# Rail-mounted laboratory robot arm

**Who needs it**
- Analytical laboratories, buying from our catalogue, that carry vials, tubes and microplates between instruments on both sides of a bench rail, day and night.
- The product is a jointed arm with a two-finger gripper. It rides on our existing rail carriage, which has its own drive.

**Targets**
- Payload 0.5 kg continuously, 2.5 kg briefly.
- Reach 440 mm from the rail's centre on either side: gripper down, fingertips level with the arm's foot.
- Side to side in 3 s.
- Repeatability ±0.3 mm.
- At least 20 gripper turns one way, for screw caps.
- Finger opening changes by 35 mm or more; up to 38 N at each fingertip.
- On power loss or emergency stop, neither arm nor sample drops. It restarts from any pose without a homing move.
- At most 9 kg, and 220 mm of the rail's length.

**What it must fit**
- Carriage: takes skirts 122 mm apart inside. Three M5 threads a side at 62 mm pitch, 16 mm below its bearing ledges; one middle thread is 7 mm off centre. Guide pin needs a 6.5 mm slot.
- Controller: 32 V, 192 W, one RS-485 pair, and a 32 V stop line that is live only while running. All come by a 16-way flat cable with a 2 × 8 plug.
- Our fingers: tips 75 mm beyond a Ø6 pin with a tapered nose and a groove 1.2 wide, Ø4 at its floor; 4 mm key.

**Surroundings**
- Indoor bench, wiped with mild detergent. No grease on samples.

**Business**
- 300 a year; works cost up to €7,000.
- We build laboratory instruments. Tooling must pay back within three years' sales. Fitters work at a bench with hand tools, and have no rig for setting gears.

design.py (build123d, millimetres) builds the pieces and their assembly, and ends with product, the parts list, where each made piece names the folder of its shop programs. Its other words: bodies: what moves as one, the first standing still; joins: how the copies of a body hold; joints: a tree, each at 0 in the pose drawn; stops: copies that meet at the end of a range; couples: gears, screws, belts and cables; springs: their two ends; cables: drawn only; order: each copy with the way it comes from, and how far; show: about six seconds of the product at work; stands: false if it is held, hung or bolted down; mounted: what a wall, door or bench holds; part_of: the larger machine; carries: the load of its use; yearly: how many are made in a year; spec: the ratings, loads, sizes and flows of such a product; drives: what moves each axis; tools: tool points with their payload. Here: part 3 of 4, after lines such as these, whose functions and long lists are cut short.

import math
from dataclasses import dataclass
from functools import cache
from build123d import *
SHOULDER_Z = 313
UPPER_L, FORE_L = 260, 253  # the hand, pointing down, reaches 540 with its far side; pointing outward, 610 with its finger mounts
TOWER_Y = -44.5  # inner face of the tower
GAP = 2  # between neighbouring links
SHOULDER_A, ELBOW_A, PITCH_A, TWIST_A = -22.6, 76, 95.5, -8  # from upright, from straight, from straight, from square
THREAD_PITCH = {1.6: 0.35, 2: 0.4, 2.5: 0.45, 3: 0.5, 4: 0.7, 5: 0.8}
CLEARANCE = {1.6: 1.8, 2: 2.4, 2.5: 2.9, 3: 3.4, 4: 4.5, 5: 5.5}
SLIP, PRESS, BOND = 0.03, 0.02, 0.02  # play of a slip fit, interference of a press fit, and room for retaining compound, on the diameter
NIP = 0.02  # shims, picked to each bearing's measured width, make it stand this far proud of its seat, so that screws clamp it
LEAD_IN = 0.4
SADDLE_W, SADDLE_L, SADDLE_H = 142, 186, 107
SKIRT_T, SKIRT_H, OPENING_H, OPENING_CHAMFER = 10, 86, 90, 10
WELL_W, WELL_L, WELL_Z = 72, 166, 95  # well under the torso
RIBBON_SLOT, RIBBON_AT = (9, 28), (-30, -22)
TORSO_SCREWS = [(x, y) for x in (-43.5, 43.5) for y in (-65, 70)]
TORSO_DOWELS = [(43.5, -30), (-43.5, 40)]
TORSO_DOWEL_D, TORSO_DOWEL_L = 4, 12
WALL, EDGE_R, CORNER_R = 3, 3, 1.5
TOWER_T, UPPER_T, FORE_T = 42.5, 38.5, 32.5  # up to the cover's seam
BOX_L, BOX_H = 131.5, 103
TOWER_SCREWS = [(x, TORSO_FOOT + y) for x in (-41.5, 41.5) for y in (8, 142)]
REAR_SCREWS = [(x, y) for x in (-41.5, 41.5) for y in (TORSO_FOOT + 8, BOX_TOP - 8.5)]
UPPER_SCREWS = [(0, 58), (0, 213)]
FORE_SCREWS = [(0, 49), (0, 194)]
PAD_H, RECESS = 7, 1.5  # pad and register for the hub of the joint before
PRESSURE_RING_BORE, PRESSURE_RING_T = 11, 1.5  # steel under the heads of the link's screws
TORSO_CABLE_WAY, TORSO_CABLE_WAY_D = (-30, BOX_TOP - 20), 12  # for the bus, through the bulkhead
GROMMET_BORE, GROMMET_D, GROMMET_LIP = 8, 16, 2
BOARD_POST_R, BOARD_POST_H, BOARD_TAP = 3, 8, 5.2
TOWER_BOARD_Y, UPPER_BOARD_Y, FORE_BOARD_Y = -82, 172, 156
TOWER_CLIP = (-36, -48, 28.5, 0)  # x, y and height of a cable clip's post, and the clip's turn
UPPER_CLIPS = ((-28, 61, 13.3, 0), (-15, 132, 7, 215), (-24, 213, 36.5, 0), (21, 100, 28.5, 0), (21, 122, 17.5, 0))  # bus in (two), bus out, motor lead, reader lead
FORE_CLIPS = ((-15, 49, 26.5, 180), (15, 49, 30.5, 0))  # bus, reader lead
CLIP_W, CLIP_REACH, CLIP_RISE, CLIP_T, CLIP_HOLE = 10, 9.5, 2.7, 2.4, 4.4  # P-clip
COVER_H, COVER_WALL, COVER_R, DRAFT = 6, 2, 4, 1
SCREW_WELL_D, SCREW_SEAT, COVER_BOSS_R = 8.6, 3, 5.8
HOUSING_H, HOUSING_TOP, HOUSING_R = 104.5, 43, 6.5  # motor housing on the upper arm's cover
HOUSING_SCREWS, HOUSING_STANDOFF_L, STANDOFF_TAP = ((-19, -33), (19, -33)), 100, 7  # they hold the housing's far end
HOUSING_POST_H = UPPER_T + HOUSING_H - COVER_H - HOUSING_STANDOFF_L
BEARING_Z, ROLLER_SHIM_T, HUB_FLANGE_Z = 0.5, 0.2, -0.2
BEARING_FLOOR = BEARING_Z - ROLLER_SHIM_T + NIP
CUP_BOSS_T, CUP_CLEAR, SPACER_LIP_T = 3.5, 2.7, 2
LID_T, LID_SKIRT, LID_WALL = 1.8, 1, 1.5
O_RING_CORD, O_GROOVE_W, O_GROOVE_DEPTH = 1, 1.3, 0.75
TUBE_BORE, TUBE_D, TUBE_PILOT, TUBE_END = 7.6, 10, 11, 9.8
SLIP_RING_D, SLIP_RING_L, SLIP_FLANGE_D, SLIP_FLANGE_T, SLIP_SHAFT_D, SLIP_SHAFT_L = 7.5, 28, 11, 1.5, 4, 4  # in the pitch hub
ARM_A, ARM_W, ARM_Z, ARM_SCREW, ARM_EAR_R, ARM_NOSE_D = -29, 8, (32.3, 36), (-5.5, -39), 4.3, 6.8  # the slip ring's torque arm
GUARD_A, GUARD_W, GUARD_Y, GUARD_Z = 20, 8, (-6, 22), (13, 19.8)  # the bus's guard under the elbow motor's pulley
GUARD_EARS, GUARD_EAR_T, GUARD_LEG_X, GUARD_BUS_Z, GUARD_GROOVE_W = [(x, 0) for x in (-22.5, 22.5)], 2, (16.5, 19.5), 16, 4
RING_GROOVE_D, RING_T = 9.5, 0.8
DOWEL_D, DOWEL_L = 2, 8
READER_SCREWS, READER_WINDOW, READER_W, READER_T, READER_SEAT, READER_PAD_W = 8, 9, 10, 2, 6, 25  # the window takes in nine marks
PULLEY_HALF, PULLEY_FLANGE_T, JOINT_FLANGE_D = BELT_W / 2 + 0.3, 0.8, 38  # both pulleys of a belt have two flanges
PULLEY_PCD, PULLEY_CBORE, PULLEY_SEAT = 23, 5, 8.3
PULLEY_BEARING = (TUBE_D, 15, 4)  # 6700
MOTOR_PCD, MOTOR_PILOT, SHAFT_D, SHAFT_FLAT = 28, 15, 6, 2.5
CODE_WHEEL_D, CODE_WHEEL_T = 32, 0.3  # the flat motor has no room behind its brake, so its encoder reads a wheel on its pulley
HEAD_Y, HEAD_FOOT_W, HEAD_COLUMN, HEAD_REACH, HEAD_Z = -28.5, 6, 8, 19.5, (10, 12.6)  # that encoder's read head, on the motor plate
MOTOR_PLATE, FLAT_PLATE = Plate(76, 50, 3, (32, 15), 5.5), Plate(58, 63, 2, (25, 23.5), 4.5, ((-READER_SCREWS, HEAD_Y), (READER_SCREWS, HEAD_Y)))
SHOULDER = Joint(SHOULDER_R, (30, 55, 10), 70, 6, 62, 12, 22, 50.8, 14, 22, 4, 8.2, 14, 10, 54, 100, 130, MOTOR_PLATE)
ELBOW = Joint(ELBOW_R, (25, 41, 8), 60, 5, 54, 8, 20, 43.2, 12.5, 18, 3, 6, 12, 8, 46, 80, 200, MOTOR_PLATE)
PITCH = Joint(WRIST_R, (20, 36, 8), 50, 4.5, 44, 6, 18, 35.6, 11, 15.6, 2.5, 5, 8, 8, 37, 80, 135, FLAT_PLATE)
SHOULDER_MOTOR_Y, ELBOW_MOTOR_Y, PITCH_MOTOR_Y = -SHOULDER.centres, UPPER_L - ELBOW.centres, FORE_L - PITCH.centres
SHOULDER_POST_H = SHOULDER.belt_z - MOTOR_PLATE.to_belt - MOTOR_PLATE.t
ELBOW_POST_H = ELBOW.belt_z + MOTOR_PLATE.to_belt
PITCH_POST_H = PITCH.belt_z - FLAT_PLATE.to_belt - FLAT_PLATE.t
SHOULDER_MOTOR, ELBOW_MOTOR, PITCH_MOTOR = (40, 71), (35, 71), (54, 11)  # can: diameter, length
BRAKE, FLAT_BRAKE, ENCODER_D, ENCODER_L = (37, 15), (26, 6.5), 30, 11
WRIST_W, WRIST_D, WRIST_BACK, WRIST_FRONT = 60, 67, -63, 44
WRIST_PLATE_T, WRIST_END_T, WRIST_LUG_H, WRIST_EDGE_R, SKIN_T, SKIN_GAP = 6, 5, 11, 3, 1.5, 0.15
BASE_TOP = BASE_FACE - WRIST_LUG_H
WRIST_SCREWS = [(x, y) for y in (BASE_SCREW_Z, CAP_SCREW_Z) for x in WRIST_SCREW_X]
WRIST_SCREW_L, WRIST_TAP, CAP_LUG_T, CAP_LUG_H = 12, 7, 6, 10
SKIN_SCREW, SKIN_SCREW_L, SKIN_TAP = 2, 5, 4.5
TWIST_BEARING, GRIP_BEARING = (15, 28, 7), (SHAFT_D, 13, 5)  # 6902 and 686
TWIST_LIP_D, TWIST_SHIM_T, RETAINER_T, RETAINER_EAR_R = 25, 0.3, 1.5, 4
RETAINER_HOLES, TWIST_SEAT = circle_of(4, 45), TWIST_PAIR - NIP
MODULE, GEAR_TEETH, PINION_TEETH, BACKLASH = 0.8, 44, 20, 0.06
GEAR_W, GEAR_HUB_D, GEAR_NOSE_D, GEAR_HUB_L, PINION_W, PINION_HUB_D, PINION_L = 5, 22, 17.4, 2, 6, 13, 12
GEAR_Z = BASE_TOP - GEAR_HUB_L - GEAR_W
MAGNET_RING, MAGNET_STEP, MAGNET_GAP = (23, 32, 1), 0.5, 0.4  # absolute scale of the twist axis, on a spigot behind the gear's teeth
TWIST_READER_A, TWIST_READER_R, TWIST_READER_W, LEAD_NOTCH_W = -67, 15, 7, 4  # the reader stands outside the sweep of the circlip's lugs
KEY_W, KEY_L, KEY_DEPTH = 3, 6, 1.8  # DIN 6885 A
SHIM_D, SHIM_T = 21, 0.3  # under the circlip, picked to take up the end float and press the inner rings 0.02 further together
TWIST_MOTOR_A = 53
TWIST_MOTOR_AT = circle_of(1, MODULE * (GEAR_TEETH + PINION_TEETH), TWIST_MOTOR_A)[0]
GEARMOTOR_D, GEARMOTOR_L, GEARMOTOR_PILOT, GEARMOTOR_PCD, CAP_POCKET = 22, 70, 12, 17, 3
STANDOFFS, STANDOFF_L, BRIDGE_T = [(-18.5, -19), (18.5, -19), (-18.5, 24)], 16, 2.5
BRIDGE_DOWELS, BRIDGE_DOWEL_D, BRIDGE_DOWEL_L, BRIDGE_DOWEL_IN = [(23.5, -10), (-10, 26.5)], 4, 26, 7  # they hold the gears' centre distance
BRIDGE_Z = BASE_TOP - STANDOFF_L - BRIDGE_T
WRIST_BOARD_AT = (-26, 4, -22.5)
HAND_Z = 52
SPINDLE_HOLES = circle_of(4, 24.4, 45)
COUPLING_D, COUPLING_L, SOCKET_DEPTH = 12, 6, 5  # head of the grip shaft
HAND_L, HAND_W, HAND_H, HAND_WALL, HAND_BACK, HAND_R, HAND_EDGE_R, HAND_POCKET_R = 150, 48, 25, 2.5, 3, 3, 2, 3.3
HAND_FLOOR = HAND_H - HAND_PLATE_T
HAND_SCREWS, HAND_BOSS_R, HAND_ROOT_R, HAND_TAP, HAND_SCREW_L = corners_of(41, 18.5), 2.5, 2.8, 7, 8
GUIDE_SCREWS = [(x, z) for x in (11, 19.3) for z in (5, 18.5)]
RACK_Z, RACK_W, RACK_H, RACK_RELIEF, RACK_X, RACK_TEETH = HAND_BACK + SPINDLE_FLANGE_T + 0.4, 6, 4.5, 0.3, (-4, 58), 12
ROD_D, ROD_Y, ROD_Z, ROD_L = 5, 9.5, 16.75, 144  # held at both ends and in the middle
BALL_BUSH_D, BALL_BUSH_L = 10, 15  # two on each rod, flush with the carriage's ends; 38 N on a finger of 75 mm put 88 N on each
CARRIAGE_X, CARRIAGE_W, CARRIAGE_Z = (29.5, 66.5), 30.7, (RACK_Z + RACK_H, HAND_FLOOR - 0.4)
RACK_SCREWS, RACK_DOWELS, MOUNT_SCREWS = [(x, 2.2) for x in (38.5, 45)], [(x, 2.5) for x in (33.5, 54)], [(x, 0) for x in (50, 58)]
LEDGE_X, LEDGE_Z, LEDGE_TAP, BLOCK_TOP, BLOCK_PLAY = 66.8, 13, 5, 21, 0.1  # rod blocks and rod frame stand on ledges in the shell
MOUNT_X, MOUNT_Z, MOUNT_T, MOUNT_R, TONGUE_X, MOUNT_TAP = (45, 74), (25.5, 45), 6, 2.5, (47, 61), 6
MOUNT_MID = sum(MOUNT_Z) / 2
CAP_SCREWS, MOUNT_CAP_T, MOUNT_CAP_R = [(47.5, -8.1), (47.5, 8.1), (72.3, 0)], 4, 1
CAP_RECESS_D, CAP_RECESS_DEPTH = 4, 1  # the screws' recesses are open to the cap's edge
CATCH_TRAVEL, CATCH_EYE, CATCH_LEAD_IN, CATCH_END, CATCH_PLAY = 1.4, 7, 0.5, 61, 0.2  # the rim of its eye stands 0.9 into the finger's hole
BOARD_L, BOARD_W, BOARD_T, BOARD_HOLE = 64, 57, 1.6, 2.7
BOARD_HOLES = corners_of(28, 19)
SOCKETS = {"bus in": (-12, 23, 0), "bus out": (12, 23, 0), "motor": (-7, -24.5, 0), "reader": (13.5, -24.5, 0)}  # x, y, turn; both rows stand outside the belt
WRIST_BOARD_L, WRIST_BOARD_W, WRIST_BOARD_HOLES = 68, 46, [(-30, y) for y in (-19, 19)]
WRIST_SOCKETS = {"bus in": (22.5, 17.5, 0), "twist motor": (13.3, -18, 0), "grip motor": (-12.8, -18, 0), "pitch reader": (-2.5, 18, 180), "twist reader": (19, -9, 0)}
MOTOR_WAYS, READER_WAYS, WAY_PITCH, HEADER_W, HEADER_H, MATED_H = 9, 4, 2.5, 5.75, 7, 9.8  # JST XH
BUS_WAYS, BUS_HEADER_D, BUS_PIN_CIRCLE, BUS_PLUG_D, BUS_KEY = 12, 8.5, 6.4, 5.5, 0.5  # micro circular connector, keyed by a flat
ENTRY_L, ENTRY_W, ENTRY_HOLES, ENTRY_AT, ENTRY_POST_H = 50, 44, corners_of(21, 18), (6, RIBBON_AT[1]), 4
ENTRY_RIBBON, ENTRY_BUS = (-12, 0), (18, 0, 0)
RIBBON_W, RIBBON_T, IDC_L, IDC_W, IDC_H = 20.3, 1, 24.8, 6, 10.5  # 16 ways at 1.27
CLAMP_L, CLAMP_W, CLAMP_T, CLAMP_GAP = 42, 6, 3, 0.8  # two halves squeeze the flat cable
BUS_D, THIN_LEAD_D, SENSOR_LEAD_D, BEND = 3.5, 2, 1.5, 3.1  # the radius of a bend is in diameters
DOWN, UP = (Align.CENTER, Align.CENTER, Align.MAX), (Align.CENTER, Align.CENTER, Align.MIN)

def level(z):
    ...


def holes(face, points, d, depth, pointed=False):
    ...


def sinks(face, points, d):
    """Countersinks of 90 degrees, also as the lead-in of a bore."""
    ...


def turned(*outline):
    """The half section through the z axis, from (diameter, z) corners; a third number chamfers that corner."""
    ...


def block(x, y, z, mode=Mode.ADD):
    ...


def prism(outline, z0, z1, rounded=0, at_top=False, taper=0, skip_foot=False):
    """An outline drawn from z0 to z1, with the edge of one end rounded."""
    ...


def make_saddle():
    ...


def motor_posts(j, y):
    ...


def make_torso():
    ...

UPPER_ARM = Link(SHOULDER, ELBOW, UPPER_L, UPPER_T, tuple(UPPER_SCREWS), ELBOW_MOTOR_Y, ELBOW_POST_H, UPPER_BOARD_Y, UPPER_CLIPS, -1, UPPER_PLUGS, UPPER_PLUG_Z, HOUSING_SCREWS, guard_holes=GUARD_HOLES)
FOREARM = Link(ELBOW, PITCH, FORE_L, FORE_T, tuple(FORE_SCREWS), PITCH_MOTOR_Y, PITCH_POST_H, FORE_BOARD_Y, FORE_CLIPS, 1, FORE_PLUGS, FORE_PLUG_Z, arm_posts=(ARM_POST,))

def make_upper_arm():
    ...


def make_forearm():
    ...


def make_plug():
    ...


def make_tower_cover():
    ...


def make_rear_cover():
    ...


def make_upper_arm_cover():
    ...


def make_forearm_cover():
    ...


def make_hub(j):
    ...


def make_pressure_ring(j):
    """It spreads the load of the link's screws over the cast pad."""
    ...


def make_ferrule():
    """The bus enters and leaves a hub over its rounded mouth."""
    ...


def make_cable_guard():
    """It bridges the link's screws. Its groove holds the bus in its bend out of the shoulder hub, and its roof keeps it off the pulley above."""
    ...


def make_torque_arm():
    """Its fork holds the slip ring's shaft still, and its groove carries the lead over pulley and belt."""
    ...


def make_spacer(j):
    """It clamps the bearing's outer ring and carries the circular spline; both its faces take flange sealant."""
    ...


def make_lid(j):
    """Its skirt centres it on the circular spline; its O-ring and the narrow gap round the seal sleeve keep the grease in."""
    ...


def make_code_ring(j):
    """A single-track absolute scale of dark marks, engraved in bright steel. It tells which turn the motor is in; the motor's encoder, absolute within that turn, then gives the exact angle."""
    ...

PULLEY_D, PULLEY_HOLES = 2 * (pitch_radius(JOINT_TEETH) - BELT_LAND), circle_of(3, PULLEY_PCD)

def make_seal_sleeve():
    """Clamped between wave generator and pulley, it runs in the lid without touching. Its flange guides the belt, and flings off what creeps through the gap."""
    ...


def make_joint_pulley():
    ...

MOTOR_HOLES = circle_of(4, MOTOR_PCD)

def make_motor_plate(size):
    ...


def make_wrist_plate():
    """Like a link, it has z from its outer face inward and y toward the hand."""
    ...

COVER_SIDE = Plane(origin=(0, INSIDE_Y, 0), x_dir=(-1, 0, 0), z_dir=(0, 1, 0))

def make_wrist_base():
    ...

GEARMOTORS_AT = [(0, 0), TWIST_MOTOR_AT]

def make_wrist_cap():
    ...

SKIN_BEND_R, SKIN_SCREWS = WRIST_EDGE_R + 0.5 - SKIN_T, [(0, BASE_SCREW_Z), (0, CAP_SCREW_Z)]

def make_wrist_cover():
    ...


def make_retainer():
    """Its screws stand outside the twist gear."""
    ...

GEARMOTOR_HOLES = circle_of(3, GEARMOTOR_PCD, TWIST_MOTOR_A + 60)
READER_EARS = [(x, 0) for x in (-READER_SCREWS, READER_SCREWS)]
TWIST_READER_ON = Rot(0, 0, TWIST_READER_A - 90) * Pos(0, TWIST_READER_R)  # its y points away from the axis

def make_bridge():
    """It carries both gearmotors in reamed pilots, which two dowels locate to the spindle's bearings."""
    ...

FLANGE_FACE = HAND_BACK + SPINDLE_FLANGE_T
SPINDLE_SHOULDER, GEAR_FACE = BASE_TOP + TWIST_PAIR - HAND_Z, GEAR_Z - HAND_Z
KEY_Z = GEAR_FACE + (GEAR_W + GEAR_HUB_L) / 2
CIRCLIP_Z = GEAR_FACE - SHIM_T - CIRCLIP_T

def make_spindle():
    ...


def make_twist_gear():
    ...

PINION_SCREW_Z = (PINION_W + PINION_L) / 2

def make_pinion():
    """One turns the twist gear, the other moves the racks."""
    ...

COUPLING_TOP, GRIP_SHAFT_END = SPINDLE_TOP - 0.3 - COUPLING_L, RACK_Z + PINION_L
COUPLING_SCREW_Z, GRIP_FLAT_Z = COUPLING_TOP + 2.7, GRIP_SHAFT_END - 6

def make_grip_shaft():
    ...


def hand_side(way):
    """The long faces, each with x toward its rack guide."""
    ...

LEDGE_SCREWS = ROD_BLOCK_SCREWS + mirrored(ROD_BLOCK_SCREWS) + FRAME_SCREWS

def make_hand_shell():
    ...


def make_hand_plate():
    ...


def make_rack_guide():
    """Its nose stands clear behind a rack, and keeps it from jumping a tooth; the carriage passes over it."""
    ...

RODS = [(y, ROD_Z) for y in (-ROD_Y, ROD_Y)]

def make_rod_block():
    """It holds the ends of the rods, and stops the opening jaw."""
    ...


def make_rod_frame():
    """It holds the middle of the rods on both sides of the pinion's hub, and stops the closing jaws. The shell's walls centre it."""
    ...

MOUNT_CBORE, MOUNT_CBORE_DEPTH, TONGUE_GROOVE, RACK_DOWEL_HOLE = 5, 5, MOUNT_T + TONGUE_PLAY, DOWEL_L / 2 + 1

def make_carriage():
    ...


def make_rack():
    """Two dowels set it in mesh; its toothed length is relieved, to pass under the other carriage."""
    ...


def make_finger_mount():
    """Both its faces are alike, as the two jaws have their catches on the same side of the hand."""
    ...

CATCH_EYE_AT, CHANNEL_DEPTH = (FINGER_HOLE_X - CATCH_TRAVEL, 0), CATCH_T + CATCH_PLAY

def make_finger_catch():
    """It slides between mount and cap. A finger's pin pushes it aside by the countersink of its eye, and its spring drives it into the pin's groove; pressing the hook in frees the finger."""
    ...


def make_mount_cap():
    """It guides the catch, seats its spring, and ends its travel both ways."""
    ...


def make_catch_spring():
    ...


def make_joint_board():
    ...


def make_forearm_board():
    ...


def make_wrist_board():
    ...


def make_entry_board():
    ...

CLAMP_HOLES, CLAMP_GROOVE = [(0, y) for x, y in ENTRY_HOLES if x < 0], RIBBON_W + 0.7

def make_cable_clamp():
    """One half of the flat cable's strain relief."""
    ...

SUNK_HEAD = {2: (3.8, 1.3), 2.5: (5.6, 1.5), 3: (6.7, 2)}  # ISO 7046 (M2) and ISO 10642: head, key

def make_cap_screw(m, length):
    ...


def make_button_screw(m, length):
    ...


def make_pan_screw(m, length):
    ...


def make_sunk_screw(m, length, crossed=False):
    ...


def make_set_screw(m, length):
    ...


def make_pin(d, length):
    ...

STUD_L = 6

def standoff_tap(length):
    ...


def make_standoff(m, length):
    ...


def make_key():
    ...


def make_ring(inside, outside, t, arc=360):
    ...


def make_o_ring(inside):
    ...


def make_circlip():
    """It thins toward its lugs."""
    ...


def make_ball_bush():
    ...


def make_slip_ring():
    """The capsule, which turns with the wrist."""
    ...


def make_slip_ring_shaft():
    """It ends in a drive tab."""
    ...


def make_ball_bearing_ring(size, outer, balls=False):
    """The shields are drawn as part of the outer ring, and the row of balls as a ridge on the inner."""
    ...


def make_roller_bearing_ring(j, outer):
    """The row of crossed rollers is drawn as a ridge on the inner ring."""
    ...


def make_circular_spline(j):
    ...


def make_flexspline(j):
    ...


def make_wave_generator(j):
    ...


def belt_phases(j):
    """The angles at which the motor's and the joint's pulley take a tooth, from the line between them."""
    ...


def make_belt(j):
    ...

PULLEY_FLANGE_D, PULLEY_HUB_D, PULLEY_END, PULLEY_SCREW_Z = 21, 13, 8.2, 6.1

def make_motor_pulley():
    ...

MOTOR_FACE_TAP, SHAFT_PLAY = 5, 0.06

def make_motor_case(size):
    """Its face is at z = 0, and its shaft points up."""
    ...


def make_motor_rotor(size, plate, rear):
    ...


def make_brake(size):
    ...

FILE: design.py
def make_encoder():
    with BuildPart() as encoder:
        revolve(turned((SHAFT_D + 1, 0), (ENCODER_D, 0), (ENCODER_D, -ENCODER_L, 1), (0, -ENCODER_L), (0, 2 - ENCODER_L), (SHAFT_D + 1, 2 - ENCODER_L)), Axis.Z)
    return encoder.part


GEARMOTOR_TAP = 4.5


def make_gearmotor_case():
    """Gear head, motor, brake and encoder, one behind the other."""
    d, bore = GEARMOTOR_D, SHAFT_D + SHAFT_PLAY
    with BuildPart() as case:
        revolve(turned((bore, 1.5), (GEARMOTOR_PILOT, 1.5, 0.3), (GEARMOTOR_PILOT, 0), (d, 0, 0.3), (d, -26), (d - 1, -26), (d - 1, -27), (d, -27), (d, -54), (d - 1, -54), (d - 1, -55), (d, -55),
                       (d, -64), (d - 1, -64), (d - 1, -GEARMOTOR_L, 0.6), (0, -GEARMOTOR_L), (0, -8.1), (bore, -8.1)), Axis.Z)
        holes(level(0), GEARMOTOR_HOLES, 2, GEARMOTOR_TAP)
    return case.part


def make_gearmotor_shaft(length):
    with BuildPart() as shaft:
        revolve(turned((0, -8), (SHAFT_D - 0.01, -8), (SHAFT_D - 0.01, length, 0.3), (0, length)), Axis.Z)
        block((SHAFT_FLAT, SHAFT_D), (-SHAFT_D, SHAFT_D), (3, length), Mode.SUBTRACT)
    return shaft.part


READER_H = 7


def make_reader():
    with BuildPart() as reader:
        with BuildSketch():
            RectangleRounded(2 * READER_SCREWS + 5.5, READER_W, 2)
        extrude(amount=READER_T)
        Box(READER_W, READER_W, READER_H, align=UP)
        Cylinder(READER_WINDOW / 2 - 0.1, 5, align=DOWN)
        holes(level(READER_T), READER_EARS, CLEARANCE[2.5], READER_T)
    return reader.part


MAGNET_Z = GEAR_Z + MAGNET_STEP - MAGNET_RING[2]


def make_twist_reader():
    with BuildPart() as reader:
        with BuildSketch():
            RectangleRounded(2 * READER_SCREWS + 5.5, TWIST_READER_W, 2)
        extrude(amount=READER_T)
        Box(READER_W, TWIST_READER_W, MAGNET_Z - MAGNET_GAP - BRIDGE_Z - BRIDGE_T, align=UP)
        holes(level(READER_T), READER_EARS, CLEARANCE[2.5], READER_T)
    return reader.part

def make_encoder_head():
    """It stands beside the belt's pulley, and looks down on the code wheel."""
    back = -HEAD_FOOT_W / 2
    with BuildPart() as head:
        with BuildSketch():
            RectangleRounded(2 * READER_SCREWS + 5.5, HEAD_FOOT_W, 2)
        extrude(amount=READER_T)
        block((-READER_W / 2, READER_W / 2), (back, HEAD_COLUMN), (0, HEAD_Z[1]))
        block((-READER_W / 2, READER_W / 2), (back, HEAD_REACH), HEAD_Z)
        holes(level(READER_T), READER_EARS, CLEARANCE[2.5], READER_T)
    return head.part


def make_clip(cable_d):
    """Drawn as it sits, spread round its cable, with its two legs as one."""
    with BuildPart() as clip:
        block((-CLIP_W / 2, CLIP_REACH), (-CLIP_W / 2, CLIP_W / 2), (0, CLIP_T))
        with BuildSketch(Plane.XZ), Locations((CLIP_REACH, CLIP_RISE)):
            Circle(CLIP_RISE + 0.05)
        extrude(amount=CLIP_W / 2, both=True)
        holes(Plane.XZ.offset(CLIP_W / 2), [(CLIP_REACH, CLIP_RISE)], cable_d, CLIP_W)
        holes(level(CLIP_T), [(0, 0)], CLIP_HOLE, CLIP_T)
    return clip.part


def make_grommet():
    low, high = -GROMMET_LIP, WALL + GROMMET_LIP
    with BuildPart() as grommet:
        revolve(turned((GROMMET_BORE, low, 0.4), (GROMMET_D, low, 0.7), (GROMMET_D, 0), (TORSO_CABLE_WAY_D, 0), (TORSO_CABLE_WAY_D, WALL), (GROMMET_D, WALL), (GROMMET_D, high, 0.7), (GROMMET_BORE, high, 0.4)), Axis.Z)
    return grommet.part


def header_size(ways):
    return (ways - 1) * WAY_PITCH + 4.9, HEADER_W


def make_header(length, width, height, wall=0.8):
    """A shrouded header, keyed by the slot in one wall."""
    with BuildPart() as header:
        Box(length, width, height, align=UP)
        block((wall - length / 2, length / 2 - wall), (wall - width / 2, width / 2 - wall), (2, height), Mode.SUBTRACT)
        block((-1.6, 1.6), (0, width), (2, height), Mode.SUBTRACT)
    return header.part


def make_lead_plug(ways):
    length, width = header_size(ways)
    with BuildPart() as plug:
        block((0.8 - length / 2 - PRESS, length / 2 - 0.8 + PRESS), (0.8 - width / 2, width / 2 - 0.8), (2, MATED_H))
        block((-1.5, 1.5), (0, width / 2), (2, MATED_H))
        block((-length / 2, length / 2), (0.8 - width / 2, width / 2 - 0.8), (MATED_H - 1, MATED_H))
    return plug.part


def keyed_round(d):
    with BuildSketch() as outline:
        Circle(d / 2)
        with Locations((0, d / 2 - BUS_KEY)):
            Rectangle(d, d, align=(Align.CENTER, Align.MIN), mode=Mode.SUBTRACT)
    return outline.sketch


def make_bus_header():
    with BuildPart() as header:
        Cylinder(BUS_HEADER_D / 2, HEADER_H, align=UP)
        add(prism(keyed_round(BUS_PLUG_D), 2, HEADER_H), mode=Mode.SUBTRACT)
        sinks(level(HEADER_H), [(0, 0)], BUS_PLUG_D + 2 * LEAD_IN)
    return header.part


def make_bus_plug():
    return prism(keyed_round(BUS_PLUG_D + PRESS), 2, MATED_H)


RIBBON_HEADER = (IDC_L + 3, IDC_W + 3, 9, 1.5)
RIBBON_LEVEL = IDC_H + 0.5  # of the flat cable over its header's foot
RIBBON_TOP = WELL_Z + ENTRY_POST_H + BOARD_T + RIBBON_LEVEL
RIBBON_FOLD_X, RIBBON_END_Y, RIBBON_LOW = -2, 60, 2.5
RIBBON_LYING = RIBBON_LOW + 0.8 * RIBBON_T
CLAMP_X, CLAMP_STANDOFF_L = ENTRY_AT[0] + ENTRY_HOLES[0][0], round(RIBBON_LEVEL - CLAMP_T)


def make_ribbon_socket():
    with BuildPart() as socket:
        block((-IDC_L / 2 - PRESS, IDC_L / 2 + PRESS), (-IDC_W / 2, IDC_W / 2), (2, RIBBON_LEVEL + RIBBON_LOW))
        block((-1.5, 1.5), (0, IDC_W / 2 + 0.8), (2, 8))
        block((-RIBBON_W / 2, RIBBON_W / 2), (-IDC_W, IDC_W), (RIBBON_LEVEL - RIBBON_T / 2, RIBBON_LEVEL + RIBBON_T / 2), Mode.SUBTRACT)
    return socket.part


def ribbon_path():
    """From the entry board down to the fold, in x and z."""
    x, start, half = RIBBON_AT[0], ENTRY_AT[0] + ENTRY_RIBBON[0] + IDC_W / 2, RIBBON_W / 2
    with BuildLine() as path:
        Line((start, RIBBON_TOP), (x + 8, RIBBON_TOP))
        RadiusArc((x + 8, RIBBON_TOP), (x, RIBBON_TOP - 8), -8)
        Line((x, RIBBON_TOP - 8), (x, OPENING_H))
        Spline((x, OPENING_H), (-44, 68), (-54, 42), (-42, 15), (RIBBON_FOLD_X - half, RIBBON_LYING), tangents=((0, -1), (1, 0)))
        Line((RIBBON_FOLD_X - half, RIBBON_LYING), (RIBBON_FOLD_X + half, RIBBON_LYING))
    return path.wire()


def make_ribbon():
    y, half, path = RIBBON_AT[1], RIBBON_W / 2, ribbon_path()
    with BuildPart() as ribbon:
        with BuildSketch(Plane.XZ.offset(-y)):
            trace(path.edges(), line_width=RIBBON_T)
        extrude(amount=half, both=True)
        block((RIBBON_FOLD_X - half, RIBBON_FOLD_X + half), (y - half, RIBBON_END_Y + IDC_W / 2), (RIBBON_LOW - RIBBON_T / 2, RIBBON_LOW + RIBBON_T / 2))
        with BuildSketch():  # the fold runs across at 45 degrees
            Polygon((RIBBON_FOLD_X - half + 1, y - half - 1), (RIBBON_FOLD_X + half + 1, y - half - 1), (RIBBON_FOLD_X + half + 1, y + half - 1), align=None)
        extrude(amount=2 * RIBBON_LYING, mode=Mode.SUBTRACT)
        for way in (-1, 1):  # the clamp squeezes the insulation
            block((CLAMP_X - CLAMP_W / 2, CLAMP_X + CLAMP_W / 2), (y - half, y + half), (RIBBON_TOP + way * CLAMP_GAP / 2, RIBBON_TOP + way * RIBBON_T), Mode.SUBTRACT)
    return ribbon.part


# ================================================================ frames
OVER = Rot(0, 180, 0)
ACROSS_GAP = Pos(0, 0, -GAP) * OVER
WORLD = Location()
TOWER = Plane(origin=(0, TOWER_Y, SHOULDER_Z), x_dir=(1, 0, 0), z_dir=(0, -1, 0)).location
SHOULDER_OUT = TOWER * Rot(0, 0, -SHOULDER_A)
UPPER = SHOULDER_OUT * ACROSS_GAP
ELBOW_AT = UPPER * Pos(0, UPPER_L)
ELBOW_OUT = ELBOW_AT * Rot(0, 0, ELBOW_A)
FORE = ELBOW_OUT * ACROSS_GAP
PITCH_AT = FORE * Pos(0, FORE_L)
PITCH_OUT = PITCH_AT * Rot(0, 0, -PITCH_A)
WRIST_SIDE = PITCH_OUT * ACROSS_GAP
WRIST = WRIST_SIDE * Plane(origin=(0, 0, WRIST_D / 2), x_dir=(-1, 0, 0), z_dir=(0, 1, 0)).location
HAND = WRIST * Pos(0, 0, HAND_Z) * Rot(0, 0, TWIST_A)
JAWS = [HAND, HAND * Rot(0, 0, 180)]

JOINTS = [SHOULDER, ELBOW, PITCH]
AXES, OUTPUTS = [TOWER, ELBOW_AT, PITCH_AT], [SHOULDER_OUT, ELBOW_OUT, PITCH_OUT]
INPUTS = [at * Pos(0, 0, j.top) * Rot(0, 0, 90 + belt_phases(j)[1]) for j, at in zip(JOINTS, AXES)]
BELTS = [at * Pos(0, -j.centres, j.belt_z) * Rot(0, 0, 90) for j, at in zip(JOINTS, AXES)]
MOTORS = [TOWER * Pos(0, SHOULDER_MOTOR_Y, SHOULDER_POST_H), UPPER * Pos(0, ELBOW_MOTOR_Y, ELBOW_POST_H + MOTOR_PLATE.t) * OVER, FORE * Pos(0, PITCH_MOTOR_Y, PITCH_POST_H)]
MOTOR_PULLEYS = [at * Rot(0, 0, belt_phases(j)[0]) * Rot(180 * (j is ELBOW), 0, 0) for j, at in zip(JOINTS, BELTS)]
ROTORS = [at * Pos(0, 0, -j.plate.to_belt - j.plate.t) for j, at in zip(JOINTS, MOTOR_PULLEYS)]
PLATE_TOPS = [MOTORS[0] * Pos(0, 0, MOTOR_PLATE.t), MOTORS[1] * OVER, MOTORS[2] * Pos(0, 0, FLAT_PLATE.t)]
BRAKES = [at * Pos(0, 0, -size[1]) for at, size in zip(MOTORS, (SHOULDER_MOTOR, ELBOW_MOTOR, PITCH_MOTOR))]
ENCODERS = [at * Pos(0, 0, -BRAKE[1]) for at in BRAKES[:2]]
ENCODER_HEAD, CODE_WHEEL = PLATE_TOPS[2] * Pos(0, HEAD_Y), MOTOR_PULLEYS[2] * Pos(0, 0, PULLEY_HALF + PULLEY_FLANGE_T)
READERS = [UPPER * Pos(0, SHOULDER.code_r, READER_SEAT), FORE * Pos(0, ELBOW.code_r, READER_SEAT), WRIST_SIDE * Pos(0, -PITCH.code_r, WRIST_PLATE_T)]
TWIST_READER = WRIST * Pos(0, 0, BRIDGE_Z + BRIDGE_T) * TWIST_READER_ON
PADS, ARM = [at * Pos(0, 0, PAD_H) for at in (UPPER, FORE)], PITCH_AT * Rot(0, 0, ARM_A)
GUARD = UPPER * Rot(0, 0, GUARD_A)
FERRULES = [place for j, at, pad in zip(JOINTS, OUTPUTS, PADS) for place in (at * Pos(0, 0, j.top + TUBE_END), pad)]
CLIPS = [at * Pos(x, y, height) * Rot(0, 0, turn) for at, clips in ((TOWER, [TOWER_CLIP]), (UPPER, UPPER_CLIPS[:-1]), (FORE, FORE_CLIPS[:-1]), (UPPER, UPPER_CLIPS[-1:]), (FORE, FORE_CLIPS[-1:]))
         for x, y, height, turn in clips]  # the last two are the small ones
CLAMP = Pos(CLAMP_X, RIBBON_AT[1], RIBBON_TOP)
COVERS = [TOWER * Pos(0, 0, TOWER_T), TOWER * Pos(0, 0, -BOX_L) * OVER, UPPER * Pos(0, 0, UPPER_T), FORE * Pos(0, 0, FORE_T)]
BOARDS = [at * Pos(0, y, BOARD_POST_H) * Rot(0, 0, 90) for at, y in ((TOWER, TOWER_BOARD_Y), (UPPER, UPPER_BOARD_Y), (FORE, FORE_BOARD_Y))]
BOARDS.append(WRIST * Plane(origin=WRIST_BOARD_AT, x_dir=(0, 0, 1), z_dir=(1, 0, 0)).location)
ENTRY = Pos(*ENTRY_AT, WELL_Z + ENTRY_POST_H)
ENTRY_SOCKET, RIBBON_SOCKET = ENTRY * Pos(*ENTRY_BUS[:2], BOARD_T) * Rot(0, 0, ENTRY_BUS[2]), ENTRY * Pos(*ENTRY_RIBBON, BOARD_T) * Rot(0, 0, 90)
GEARMOTORS = [WRIST * Pos(*at, BRIDGE_Z) for at in GEARMOTORS_AT]
MESH = (TWIST_A - TWIST_MOTOR_A) * GEAR_TEETH / PINION_TEETH
TWIST_PINION = WRIST * Pos(*TWIST_MOTOR_AT, GEAR_Z + GEAR_W) * Rot(0, 0, (TWIST_MOTOR_A + 180 + 180 / PINION_TEETH - MESH) % (360 / PINION_TEETH)) * Rot(180, 0, 0)
TWIST_SHAFT_L = GEAR_Z + GEAR_W - BRIDGE_Z
GRIP_SHAFT = HAND * Rot(0, 0, 90)
GRIP_PINION = GRIP_SHAFT * Pos(0, 0, RACK_Z)
MOUNTS = [jaw * Pos(0, MOUNT_T / 2, MOUNT_MID) * Rot(90, 0, 0) for jaw in JAWS]
CATCHES = [HAND * Pos(0, -MOUNT_T / 2, MOUNT_MID) * Rot(0, turn, 0) * Rot(90, 0, 0) for turn in (0, 180)]
RADIAL = Rot(0, 90, 0)
CATCH_SPRINGS = [at * Pos(CATCH_END, 0, CHANNEL_DEPTH / 2) * RADIAL for at in CATCHES]


def socket(board, name):
    x, y, turn = (WRIST_SOCKETS if board == 3 else SOCKETS)[name]
    return BOARDS[board] * Pos(x, y, BOARD_T) * Rot(0, 0, turn)


def spots(frame, points, z=0, over=False):
    """Places at points of a frame's plane; over turns each to look down."""
    return [frame * Pos(x, y, z) * (OVER if over else WORLD) for x, y in points]


def put(piece, *places):
    return [place * piece for group in places for place in (group if isinstance(group, list) else [group])]


BUS_SOCKETS = [socket(n, name) for n in range(3) for name in ("bus in", "bus out")] + [socket(3, "bus in"), ENTRY_SOCKET]
MOTOR_SOCKETS = [socket(n, "motor") for n in range(3)] + [socket(3, name) for name in ("twist motor", "grip motor")]
READER_SOCKETS = [socket(n, "reader") for n in range(3)] + [socket(3, name) for name in ("pitch reader", "twist reader")]

if __name__ == "__main__":
    button, cap_screw, sunk, pan, grub = make_button_screw, make_cap_screw, make_sunk_screw, make_pan_screw, make_set_screw
    pulley_bearings = [at * Pos(0, 0, n * PULLEY_BEARING[2]) for at in INPUTS for n in (0, 1)]
    roller_z = BEARING_Z + NIP
    twist_bearings = [WRIST * Pos(0, 0, BASE_TOP - NIP + n * (TWIST_BEARING[2] + TWIST_SHIM_T)) for n in (1, 0)]
    grip_bearing = HAND * Pos(0, 0, FLANGE_FACE - GRIP_BEARING[2])
    assembly = Compound(children=[
        WORLD * make_saddle(),  # Saddle-1
        TOWER * make_torso(),  # Torso-1
        UPPER * make_upper_arm(),  # Upper arm-1
        FORE * make_forearm(),  # Forearm-1
        COVERS[0] * make_tower_cover(),  # Tower cover-1
        COVERS[1] * make_rear_cover(),  # Rear cover-1
        COVERS[2] * make_upper_arm_cover(),  # Upper arm cover-1
        COVERS[3] * make_forearm_cover(),  # Forearm cover-1
        *put(button(3, 10), *[spots(at, p, SCREW_SEAT) for at, p in zip(COVERS, (TOWER_SCREWS, REAR_SCREWS, UPPER_SCREWS, FORE_SCREWS))], spots(COVERS[2], HOUSING_SCREWS, HOUSING_H - COVER_H + SCREW_SEAT)),  # Cover screw
        *put(make_standoff(3, HOUSING_STANDOFF_L), spots(UPPER, HOUSING_SCREWS, HOUSING_POST_H)),  # Housing standoff
        *put(make_plug(), [at * face.location for at, k in ((UPPER, UPPER_ARM), (FORE, FOREARM)) for face in k.plugs]),  # Plug
        *put(cap_screw(5, 25), spots(WORLD, TORSO_SCREWS, OPENING_H, True)),  # Torso screw
        *put(make_pin(TORSO_DOWEL_D, TORSO_DOWEL_L), spots(WORLD, TORSO_DOWELS, SADDLE_H - 7)),  # Torso dowel
        TOWER * OVER * make_code_ring(SHOULDER),  # Shoulder code ring-1
        TOWER * Pos(0, 0, BEARING_FLOOR) * make_ring(SHOULDER.lip_d, SHOULDER.bearing[1] - 0.1, ROLLER_SHIM_T),  # Shoulder outer shim-1
        SHOULDER_OUT * Pos(0, 0, BEARING_FLOOR) * make_ring(SHOULDER.bearing[0] + 0.1, SHOULDER.step_d, ROLLER_SHIM_T),  # Shoulder inner shim-1
        TOWER * Pos(0, 0, roller_z) * make_roller_bearing_ring(SHOULDER, True),  # Shoulder bearing outer ring-1
        TOWER * Pos(0, 0, roller_z) * make_roller_bearing_ring(SHOULDER, False),  # Shoulder bearing inner ring-1
        SHOULDER_OUT * make_hub(SHOULDER),  # Shoulder hub-1
        TOWER * make_spacer(SHOULDER),  # Shoulder spacer-1
        TOWER * make_circular_spline(SHOULDER),  # Shoulder circular spline-1
        SHOULDER_OUT * make_flexspline(SHOULDER),  # Shoulder flexspline-1
        INPUTS[0] * make_wave_generator(SHOULDER),  # Shoulder wave generator-1
        TOWER * Pos(0, 0, SHOULDER.top) * make_lid(SHOULDER),  # Shoulder lid-1
        TOWER * Pos(0, 0, SHOULDER.top + O_GROOVE_DEPTH / 2) * make_o_ring(SHOULDER.o_ring),  # Shoulder O-ring-1
        *put(button(3, SHOULDER.spline_screw), spots(TOWER, SHOULDER.spline_holes, SHOULDER.top + LID_T)),  # Shoulder spline screw
        *put(cap_screw(4, SHOULDER.cup_screw), spots(SHOULDER_OUT, SHOULDER.cup_holes, SHOULDER.bearing_top + CUP_BOSS_T)),  # Shoulder cup screw
        PADS[0] * make_pressure_ring(SHOULDER),  # Shoulder pressure ring-1
        *put(cap_screw(4, SHOULDER.link_screw), spots(PADS[0], SHOULDER.link_holes, PRESSURE_RING_T)),  # Shoulder link screw
        BELTS[0] * make_belt(SHOULDER),  # Shoulder belt-1
        MOTORS[0] * make_motor_case(SHOULDER_MOTOR),  # Shoulder motor-1
        ROTORS[0] * make_motor_rotor(SHOULDER_MOTOR, MOTOR_PLATE, BRAKE[1] + ENCODER_L - 3),  # Shoulder rotor-1
        BRAKES[0] * make_brake(BRAKE),  # Shoulder brake-1
        ENCODERS[0] * make_encoder(),  # Shoulder encoder-1
        ELBOW_AT * OVER * make_code_ring(ELBOW),  # Elbow code ring-1
        ELBOW_AT * Pos(0, 0, BEARING_FLOOR) * make_ring(ELBOW.lip_d, ELBOW.bearing[1] - 0.1, ROLLER_SHIM_T),  # Elbow outer shim-1
        ELBOW_OUT * Pos(0, 0, BEARING_FLOOR) * make_ring(ELBOW.bearing[0] + 0.1, ELBOW.step_d, ROLLER_SHIM_T),  # Elbow inner shim-1
        ELBOW_AT * Pos(0, 0, roller_z) * make_roller_bearing_ring(ELBOW, True),  # Elbow bearing outer ring-1
        ELBOW_AT * Pos(0, 0, roller_z) * make_roller_bearing_ring(ELBOW, False),  # Elbow bearing inner ring-1
        ELBOW_OUT * make_hub(ELBOW),  # Elbow hub-1
        ELBOW_AT * make_spacer(ELBOW),  # Elbow spacer-1
        ELBOW_AT * make_circular_spline(ELBOW),  # Elbow circular spline-1
        ELBOW_OUT * make_flexspline(ELBOW),  # Elbow flexspline-1
        INPUTS[1] * make_wave_generator(ELBOW),  # Elbow wave generator-1
        ELBOW_AT * Pos(0, 0, ELBOW.top) * make_lid(ELBOW),  # Elbow lid-1
        ELBOW_AT * Pos(0, 0, ELBOW.top + O_GROOVE_DEPTH / 2) * make_o_ring(ELBOW.o_ring),  # Elbow O-ring-1
        *put(button(3, ELBOW.spline_screw), spots(ELBOW_AT, ELBOW.spline_holes, ELBOW.top + LID_T)),  # Elbow spline screw
        *put(cap_screw(3, ELBOW.cup_screw), spots(ELBOW_OUT, ELBOW.cup_holes, ELBOW.bearing_top + CUP_BOSS_T)),  # Elbow cup screw
        PADS[1] * make_pressure_ring(ELBOW),  # Elbow pressure ring-1
        *put(cap_screw(3, ELBOW.link_screw), spots(PADS[1], ELBOW.link_holes, PRESSURE_RING_T)),  # Elbow link screw
        BELTS[1] * make_belt(ELBOW),  # Elbow belt-1
        MOTORS[1] * make_motor_case(ELBOW_MOTOR),  # Elbow motor-1
        ROTORS[1] * make_motor_rotor(ELBOW_MOTOR, MOTOR_PLATE, BRAKE[1] + ENCODER_L - 3),  # Elbow rotor-1
        BRAKES[1] * make_brake(BRAKE),  # Elbow brake-1
        ENCODERS[1] * make_encoder(),  # Elbow encoder-1
        PITCH_AT * OVER * make_code_ring(PITCH),  # Pitch code ring-1
        PITCH_AT * Pos(0, 0, BEARING_FLOOR) * make_ring(PITCH.lip_d, PITCH.bearing[1] - 0.1, ROLLER_SHIM_T),  # Pitch outer shim-1
        PITCH_OUT * Pos(0, 0, BEARING_FLOOR) * make_ring(PITCH.bearing[0] + 0.1, PITCH.step_d, ROLLER_SHIM_T),  # Pitch inner shim-1
        PITCH_AT * Pos(0, 0, roller_z) * make_roller_bearing_ring(PITCH, True),  # Pitch bearing outer ring-1
        PITCH_AT * Pos(0, 0, roller_z) * make_roller_bearing_ring(PITCH, False),  # Pitch bearing inner ring-1
        PITCH_OUT * make_hub(PITCH),  # Pitch hub-1
        PITCH_OUT * make_slip_ring(),  # Slip ring-1
        ARM * make_slip_ring_shaft(),  # Slip ring shaft-1
        ARM * make_torque_arm(),  # Torque arm-1
        ARM * Pos(*ARM_SCREW, ARM_Z[1]) * sunk(3, 10),  # Torque arm screw-1
        PITCH_AT * make_spacer(PITCH),  # Pitch spacer-1
        PITCH_AT * make_circular_spline(PITCH),  # Pitch circular spline-1
        PITCH_OUT * make_flexspline(PITCH),  # Pitch flexspline-1
        INPUTS[2] * make_wave_generator(PITCH),  # Pitch wave generator-1
        PITCH_AT * Pos(0, 0, PITCH.top) * make_lid(PITCH),  # Pitch lid-1
        PITCH_AT * Pos(0, 0, PITCH.top + O_GROOVE_DEPTH / 2) * make_o_ring(PITCH.o_ring),  # Pitch O-ring-1
        *put(button(3, PITCH.spline_screw), spots(PITCH_AT, PITCH.spline_holes, PITCH.top + LID_T)),  # Pitch spline screw
        *put(cap_screw(2.5, PITCH.cup_screw), spots(PITCH_OUT, PITCH.cup_holes, PITCH.bearing_top + CUP_BOSS_T)),  # Pitch cup screw
        *put(cap_screw(2.5, PITCH.link_screw), spots(WRIST_SIDE, PITCH.link_holes, WRIST_PLATE_T)),  # Pitch link screw
        BELTS[2] * make_belt(PITCH),  # Pitch belt-1
        MOTORS[2] * make_motor_case(PITCH_MOTOR),  # Pitch motor-1
        ROTORS[2] * make_motor_rotor(PITCH_MOTOR, FLAT_PLATE, FLAT_BRAKE[1] - 0.5),  # Pitch rotor-1
        BRAKES[2] * make_brake(FLAT_BRAKE),  # Pitch brake-1
        CODE_WHEEL * make_ring(PULLEY_HUB_D + BOND, CODE_WHEEL_D, CODE_WHEEL_T),  # Pitch code wheel-1
        ENCODER_HEAD * make_encoder_head(),  # Pitch encoder-1
        *put(make_ferrule(), FERRULES),  # Cable ferrule
        GUARD * make_cable_guard(),  # Cable guard-1
        *put(button(2.5, 6), spots(GUARD, GUARD_EARS, PAD_H + GUARD_EAR_T)),  # Guard screw
        *put(make_seal_sleeve(), INPUTS),  # Seal sleeve
        *put(make_pin(DOWEL_D, DOWEL_L), [at * Pos(*j.dowel, -DOWEL_L) for j, at in zip(JOINTS, OUTPUTS)]),  # Hub dowel
        *put(make_joint_pulley(), INPUTS),  # Joint pulley
        *put(make_ball_bearing_ring(PULLEY_BEARING, True, balls=True), pulley_bearings),  # Pulley bearing outer ring
        *put(make_ball_bearing_ring(PULLEY_BEARING, False, balls=True), pulley_bearings),  # Pulley bearing inner ring
        *put(cap_screw(2.5, 12), *[spots(at, PULLEY_HOLES, PULLEY_SEAT) for at in INPUTS]),  # Pulley screw
        *put(make_ring(RING_GROOVE_D, TUBE_D + 1.5, RING_T, 330), [at * Pos(0, 0, j.top + 2 * PULLEY_BEARING[2]) for j, at in zip(JOINTS, OUTPUTS)]),  # Snap ring
        *put(make_motor_plate(MOTOR_PLATE), MOTORS[:2]),  # Motor plate
        MOTORS[2] * make_motor_plate(FLAT_PLATE),  # Pitch motor plate-1
        *put(button(3, 6), *[spots(at, MOTOR_HOLES, j.plate.t) for j, at in zip(JOINTS, MOTORS)]),  # Motor screw
        *put(button(3, 8), *[spots(at, motor_posts(j, 0)) for j, at in zip(JOINTS, PLATE_TOPS)]),  # Plate screw
        *put(make_motor_pulley(), MOTOR_PULLEYS),  # Motor pulley
        *put(grub(3, 4), [at * Pos(SHAFT_FLAT + 4, 0, z) * RADIAL for at, z in [*((p, PULLEY_SCREW_Z) for p in MOTOR_PULLEYS), (TWIST_PINION, PINION_SCREW_Z), (GRIP_PINION, PINION_SCREW_Z)]]),  # Set screw
        *put(make_reader(), READERS),  # Code reader
        TWIST_READER * make_twist_reader(),  # Twist reader-1
        *put(button(2.5, 6), *[spots(at, READER_EARS, READER_T) for at in (*READERS, TWIST_READER, ENCODER_HEAD)]),  # Reader screw
        TOWER * Pos(*TORSO_CABLE_WAY) * make_grommet(),  # Grommet-1
        *put(make_clip(BUS_D), CLIPS[:-2]),  # Cable clip
        *put(make_clip(THIN_LEAD_D), CLIPS[-2:]),  # Small cable clip
        *put(button(4, 8), [at * Pos(0, 0, CLIP_T) for at in CLIPS]),  # Clip screw
        *put(make_joint_board(), BOARDS[:2]),  # Joint board
        BOARDS[2] * make_forearm_board(),  # Forearm board-1
        BOARDS[3] * make_wrist_board(),  # Wrist board-1
        ENTRY * make_entry_board(),  # Entry board-1
        *put(button(2.5, 6), *[spots(at, BOARD_HOLES, BOARD_T) for at in BOARDS[:3]], spots(ENTRY, [p for p in ENTRY_HOLES if p[0] > 0], BOARD_T), spots(BOARDS[3], WRIST_BOARD_HOLES, 0, True)),  # Board screw
        *put(make_bus_header(), BUS_SOCKETS),  # Bus header
        *put(make_header(*header_size(MOTOR_WAYS), HEADER_H), MOTOR_SOCKETS),  # Motor header
        *put(make_header(*header_size(READER_WAYS), HEADER_H), READER_SOCKETS),  # Reader header
        *put(make_bus_plug(), BUS_SOCKETS),  # Bus plug
        *put(make_lead_plug(MOTOR_WAYS), MOTOR_SOCKETS),  # Motor plug
        *put(make_lead_plug(READER_WAYS), READER_SOCKETS[1:]),  # Reader plug
        RIBBON_SOCKET * make_header(*RIBBON_HEADER),  # Flat cable header-1
        WORLD * make_ribbon(),  # Flat cable-1
        *put(make_standoff(2.5, CLAMP_STANDOFF_L), spots(CLAMP, CLAMP_HOLES, -RIBBON_LEVEL)),  # Clamp standoff
        *put(make_cable_clamp(), CLAMP, CLAMP * OVER),  # Cable clamp
        *put(button(2.5, 10), spots(CLAMP, CLAMP_HOLES, CLAMP_T)),  # Clamp screw
        *put(make_ribbon_socket(), RIBBON_SOCKET, Pos(RIBBON_FOLD_X, RIBBON_END_Y, RIBBON_LEVEL + RIBBON_LOW) * OVER),  # Supply plug
        WRIST_SIDE * make_wrist_plate(),  # Wrist plate-1
        WRIST * make_wrist_base(),  # Wrist base-1
        WRIST * make_wrist_cap(),  # Wrist cap-1
        WRIST * make_wrist_cover(),  # Wrist cover-1
        *put(sunk(3, WRIST_SCREW_L, crossed=True), spots(WRIST_SIDE, WRIST_SCREWS, 0, True)),  # Wrist screw

        *put(sunk(SKIN_SCREW, SKIN_SCREW_L, crossed=True), spots(WRIST * COVER_SIDE.location, SKIN_SCREWS, SKIN_T)),  # Wrist cover screw
        *put(make_ball_bearing_ring(TWIST_BEARING, True), twist_bearings),  # Twist bearing outer ring
        *put(make_ball_bearing_ring(TWIST_BEARING, False), twist_bearings),  # Twist bearing inner ring
        WRIST * Pos(0, 0, BASE_TOP - NIP + TWIST_BEARING[2]) * make_ring(TWIST_LIP_D, TWIST_BEARING[1] - 0.1, TWIST_SHIM_T),  # Twist shim-1
        WRIST * Pos(0, 0, BASE_TOP - RETAINER_T) * make_retainer(),  # Retainer-1
        *put(button(3, 6), spots(WRIST, RETAINER_HOLES, BASE_TOP - RETAINER_T, True)),  # Retainer screw
        *put(make_standoff(3, STANDOFF_L), spots(WRIST, STANDOFFS, BASE_TOP, True)),  # Standoff
        *put(make_pin(BRIDGE_DOWEL_D, BRIDGE_DOWEL_L), spots(WRIST, BRIDGE_DOWELS, BASE_TOP + BRIDGE_DOWEL_IN, True)),  # Bridge dowel
        WRIST * Pos(0, 0, BRIDGE_Z) * make_bridge(),  # Bridge-1
        *put(button(3, 6), spots(WRIST, STANDOFFS, BRIDGE_Z, True)),  # Bridge screw
        GEARMOTORS[0] * make_gearmotor_case(),  # Grip motor-1
        GRIP_SHAFT * Pos(0, 0, BRIDGE_Z - HAND_Z) * make_gearmotor_shaft(COUPLING_TOP + SOCKET_DEPTH - 0.5 + HAND_Z - BRIDGE_Z),  # Grip motor shaft-1
        GEARMOTORS[1] * make_gearmotor_case(),  # Twist motor-1
        TWIST_PINION * Pos(0, 0, TWIST_SHAFT_L) * Rot(180, 0, 0) * make_gearmotor_shaft(TWIST_SHAFT_L),  # Twist motor shaft-1
        *put(pan(2, 6), *[spots(at, GEARMOTOR_HOLES, BRIDGE_T) for at in GEARMOTORS]),  # Gearmotor screw
        *put(make_pinion(), TWIST_PINION, GRIP_PINION),  # Pinion
        HAND * make_spindle(),  # Spindle-1
        HAND * Pos(0, 0, GEAR_FACE) * make_twist_gear(),  # Twist gear-1
        HAND * Pos(0, 0, MAGNET_Z - HAND_Z) * make_ring(*MAGNET_RING),  # Twist code ring-1
        HAND * Pos(TWIST_BEARING[0] / 2 - KEY_DEPTH, 0, KEY_Z) * make_key(),  # Key-1
        HAND * Pos(0, 0, GEAR_FACE - SHIM_T) * make_ring(TWIST_BEARING[0] + 0.1, SHIM_D, SHIM_T),  # Shim-1
        HAND * Pos(0, 0, CIRCLIP_Z) * make_circlip(),  # Circlip-1
        GRIP_SHAFT * make_grip_shaft(),  # Grip shaft-1
        GRIP_SHAFT * Pos(SHAFT_FLAT + 3, 0, COUPLING_SCREW_Z) * RADIAL * grub(2.5, 3),  # Coupling screw-1
        grip_bearing * make_ball_bearing_ring(GRIP_BEARING, True),  # Grip bearing outer ring-1
        grip_bearing * make_ball_bearing_ring(GRIP_BEARING, False),  # Grip bearing inner ring-1
        HAND * make_hand_shell(),  # Hand shell-1
        *put(sunk(2.5, 6), spots(HAND, SPINDLE_HOLES, 0, True)),  # Spindle screw
        HAND * Pos(0, 0, HAND_FLOOR) * make_hand_plate(),  # Hand plate-1
        *put(sunk(2, HAND_SCREW_L), spots(HAND, HAND_SCREWS, HAND_H)),  # Hand screw
        *put(make_rack_guide(), JAWS),  # Rack guide
        *put(sunk(2, HAND_SCREW_L), *[spots(HAND * hand_side(way).location, [(x, -z) for x, z in GUIDE_SCREWS]) for way in (1, -1)]),  # Guide screw
        *put(make_rod_block(), JAWS),  # Rod block
        HAND * make_rod_frame(),  # Rod frame-1
        *put(button(2.5, 12), spots(HAND, LEDGE_SCREWS, BLOCK_TOP)),  # Block screw
        *put(make_pin(ROD_D, ROD_L), [HAND * Pos(-ROD_L / 2, y, z) * RADIAL for y, z in RODS]),  # Guide rod
        *put(make_carriage(), JAWS),  # Carriage
        *put(make_ball_bush(), [jaw * Pos(x, y, z) * RADIAL for jaw in JAWS for x in (CARRIAGE_X[0], CARRIAGE_X[1] - BALL_BUSH_L) for y, z in RODS]),  # Ball bush
        *put(make_pin(DOWEL_D, DOWEL_L), *[spots(jaw, RACK_DOWELS, CARRIAGE_Z[0] - DOWEL_L / 2) for jaw in JAWS]),  # Rack dowel
        *put(make_rack(), JAWS),  # Rack
        *put(button(2.5, 10), *[spots(jaw, RACK_SCREWS, RACK_Z, True) for jaw in JAWS]),  # Rack screw
        *put(make_finger_mount(), MOUNTS),  # Finger mount
        *put(cap_screw(2.5, 10), *[spots(jaw, MOUNT_SCREWS, CARRIAGE_Z[0] + MOUNT_CBORE_DEPTH, True) for jaw in JAWS]),  # Mount screw
        *put(make_finger_catch(), [at * Pos(0, 0, CATCH_PLAY / 2) for at in CATCHES]),  # Finger catch
        *put(make_catch_spring(), CATCH_SPRINGS),  # Catch spring
        *put(make_mount_cap(), CATCHES),  # Mount cap
        *put(pan(1.6, 8), *[spots(at, CAP_SCREWS, MOUNT_CAP_T - CAP_RECESS_DEPTH) for at in CATCHES]),  # Catch screw
    ])


# ================================================================ product
def point(frame, x=0, y=0, z=0):
    return [round(v, 3) for v in (frame * Pos(x, y, z)).position]


def way(frame, x=0, y=0, z=1):
    return [round(v, 6) for v in (frame * Pos(x, y, z)).position - frame.position]


def of(name, *numbers):
    return [f"{name}-{n}" for n in numbers or (1,)]


def run(name, count, group=0, first=1):
    """The copies of a piece that belong to one group of count."""
    return of(name, *range(first + group * count, first + (group + 1) * count))


def each(*names):
    return [f"{name}-1" for name in names]


def made(name, material, finish):
    return {name: {"folder": name.lower().replace(" ", "_"), "material": material, "finish": finish}}


def bought(what, material, finish, grams, **more):
    return {"bought": what, "material": material, "finish": finish, "grams": grams, **more}


def threads(points, m, top, bottom):
    return [{"male": False, "d": m, "pitch": THREAD_PITCH[m], "from": [x, y, top], "to": [x, y, bottom]} for x, y in points]


def standoff(m, length, grams):
    stud = {"male": True, "d": m, "pitch": THREAD_PITCH[m], "from": [0, 0, 0], "to": [0, 0, -STUD_L]}
    return bought(f"hexagon standoff M{m} x {length}, male and female", "brass", "nickel", grams, threads=[*threads([(0, 0)], m, length, length - standoff_tap(length)), stud])


def sunk_screw(m, length, kind, finish, grams):
    thread = {"male": True, "d": m, "pitch": THREAD_PITCH[m], "from": [0, 0, (m - SUNK_HEAD[m][0]) / 2 - 0.15], "to": [0, 0, -length]}
    return bought(f"countersunk screw M{m} x {length}, {kind}", "stainless steel", finish, grams, threads=[thread])


def standard(what, *names, finish="stainless steel"):
    return {name: {"bought": what, "finish": finish} for name in names}


PAINT, PLASTIC, RIBBON = "#d6d3c7 paint", "#d6d3c7 plastic", "#cfc6c8 plastic"
CAST = "aluminium A356"  # the foundry heat treats it to T6 before it is machined
BAR, SHEET, STAINLESS = "aluminium 6061-T6", "aluminium 5052-H32", "stainless steel 304"
FREE_STAINLESS, SPRING_STRIP, BRASS, ACETAL, MOULDED = "stainless steel 303", "stainless spring steel 301", "brass C360", "acetal (POM)", "PC-ABS V0"
NAMES, CARRIERS, CARRIED = ["Shoulder", "Elbow", "Pitch"], ["torso", "upper arm", "forearm"], ["upper arm", "forearm", "wrist"]
REDUCERS = [("size 20, 100 to 1, 28 N m", 62, 24, 50), ("size 17, 80 to 1, 15 N m", 42, 18, 36), ("size 14, 80 to 1, 5.4 N m", 26, 12, 22)]
ROLLER_GRAMS = [(70, 50), (29, 21), (23, 17)]
SERVOS = ["DC servo motor 40 x 71, 32 V 50 W, 0.18 N m at 2 A, with single-turn absolute encoder of 12 bits and spring-applied brake 0.25 N m",
          "DC servo motor 35 x 71, 32 V 35 W, 0.11 N m at 1.5 A, with single-turn absolute encoder of 12 bits and spring-applied brake 0.15 N m",
          "flat DC servo motor 54 x 11, 32 V 15 W, 0.045 N m at 0.7 A, with spring-applied brake 0.04 N m"]
SERVO_GRAMS = [(330, 150, 70), (235, 105, 70), (80, 35, 18)]  # case, rotor, brake
GEARMOTOR = "planetary gear motor 22 x 70, 32 V 10 W, 44 to 1, 0.5 N m at 135 rpm and 0.45 A, with indexed encoder and spring-applied brake 0.02 N m"
TWIST_GEARMOTOR, GRIP_GEARMOTOR = f"{GEARMOTOR}, long shaft", f"{GEARMOTOR}, short shaft"
P_CLIP = f"nylon P-clip, band {CLIP_W} x {CLIP_T / 2}, hole {CLIP_HOLE}"
FLAT_CABLE = "flat supply cable, 16 copper cores of AWG 26 at 1.27 in PVC, 2 A a core, with a keyed 2 x 8 plug at each end, 32 V 12 A"
SLIP_RING = f"capsule slip ring {SLIP_RING_D} x {SLIP_RING_L} with flange, 8 gold rings of 1 A, with leads"


def shim(inside, outside, t, grams):
    return bought(f"bearing shim {inside} x {outside}, {t} thick or as picked, in steps of 0.02", "spring steel", "bright steel", grams)
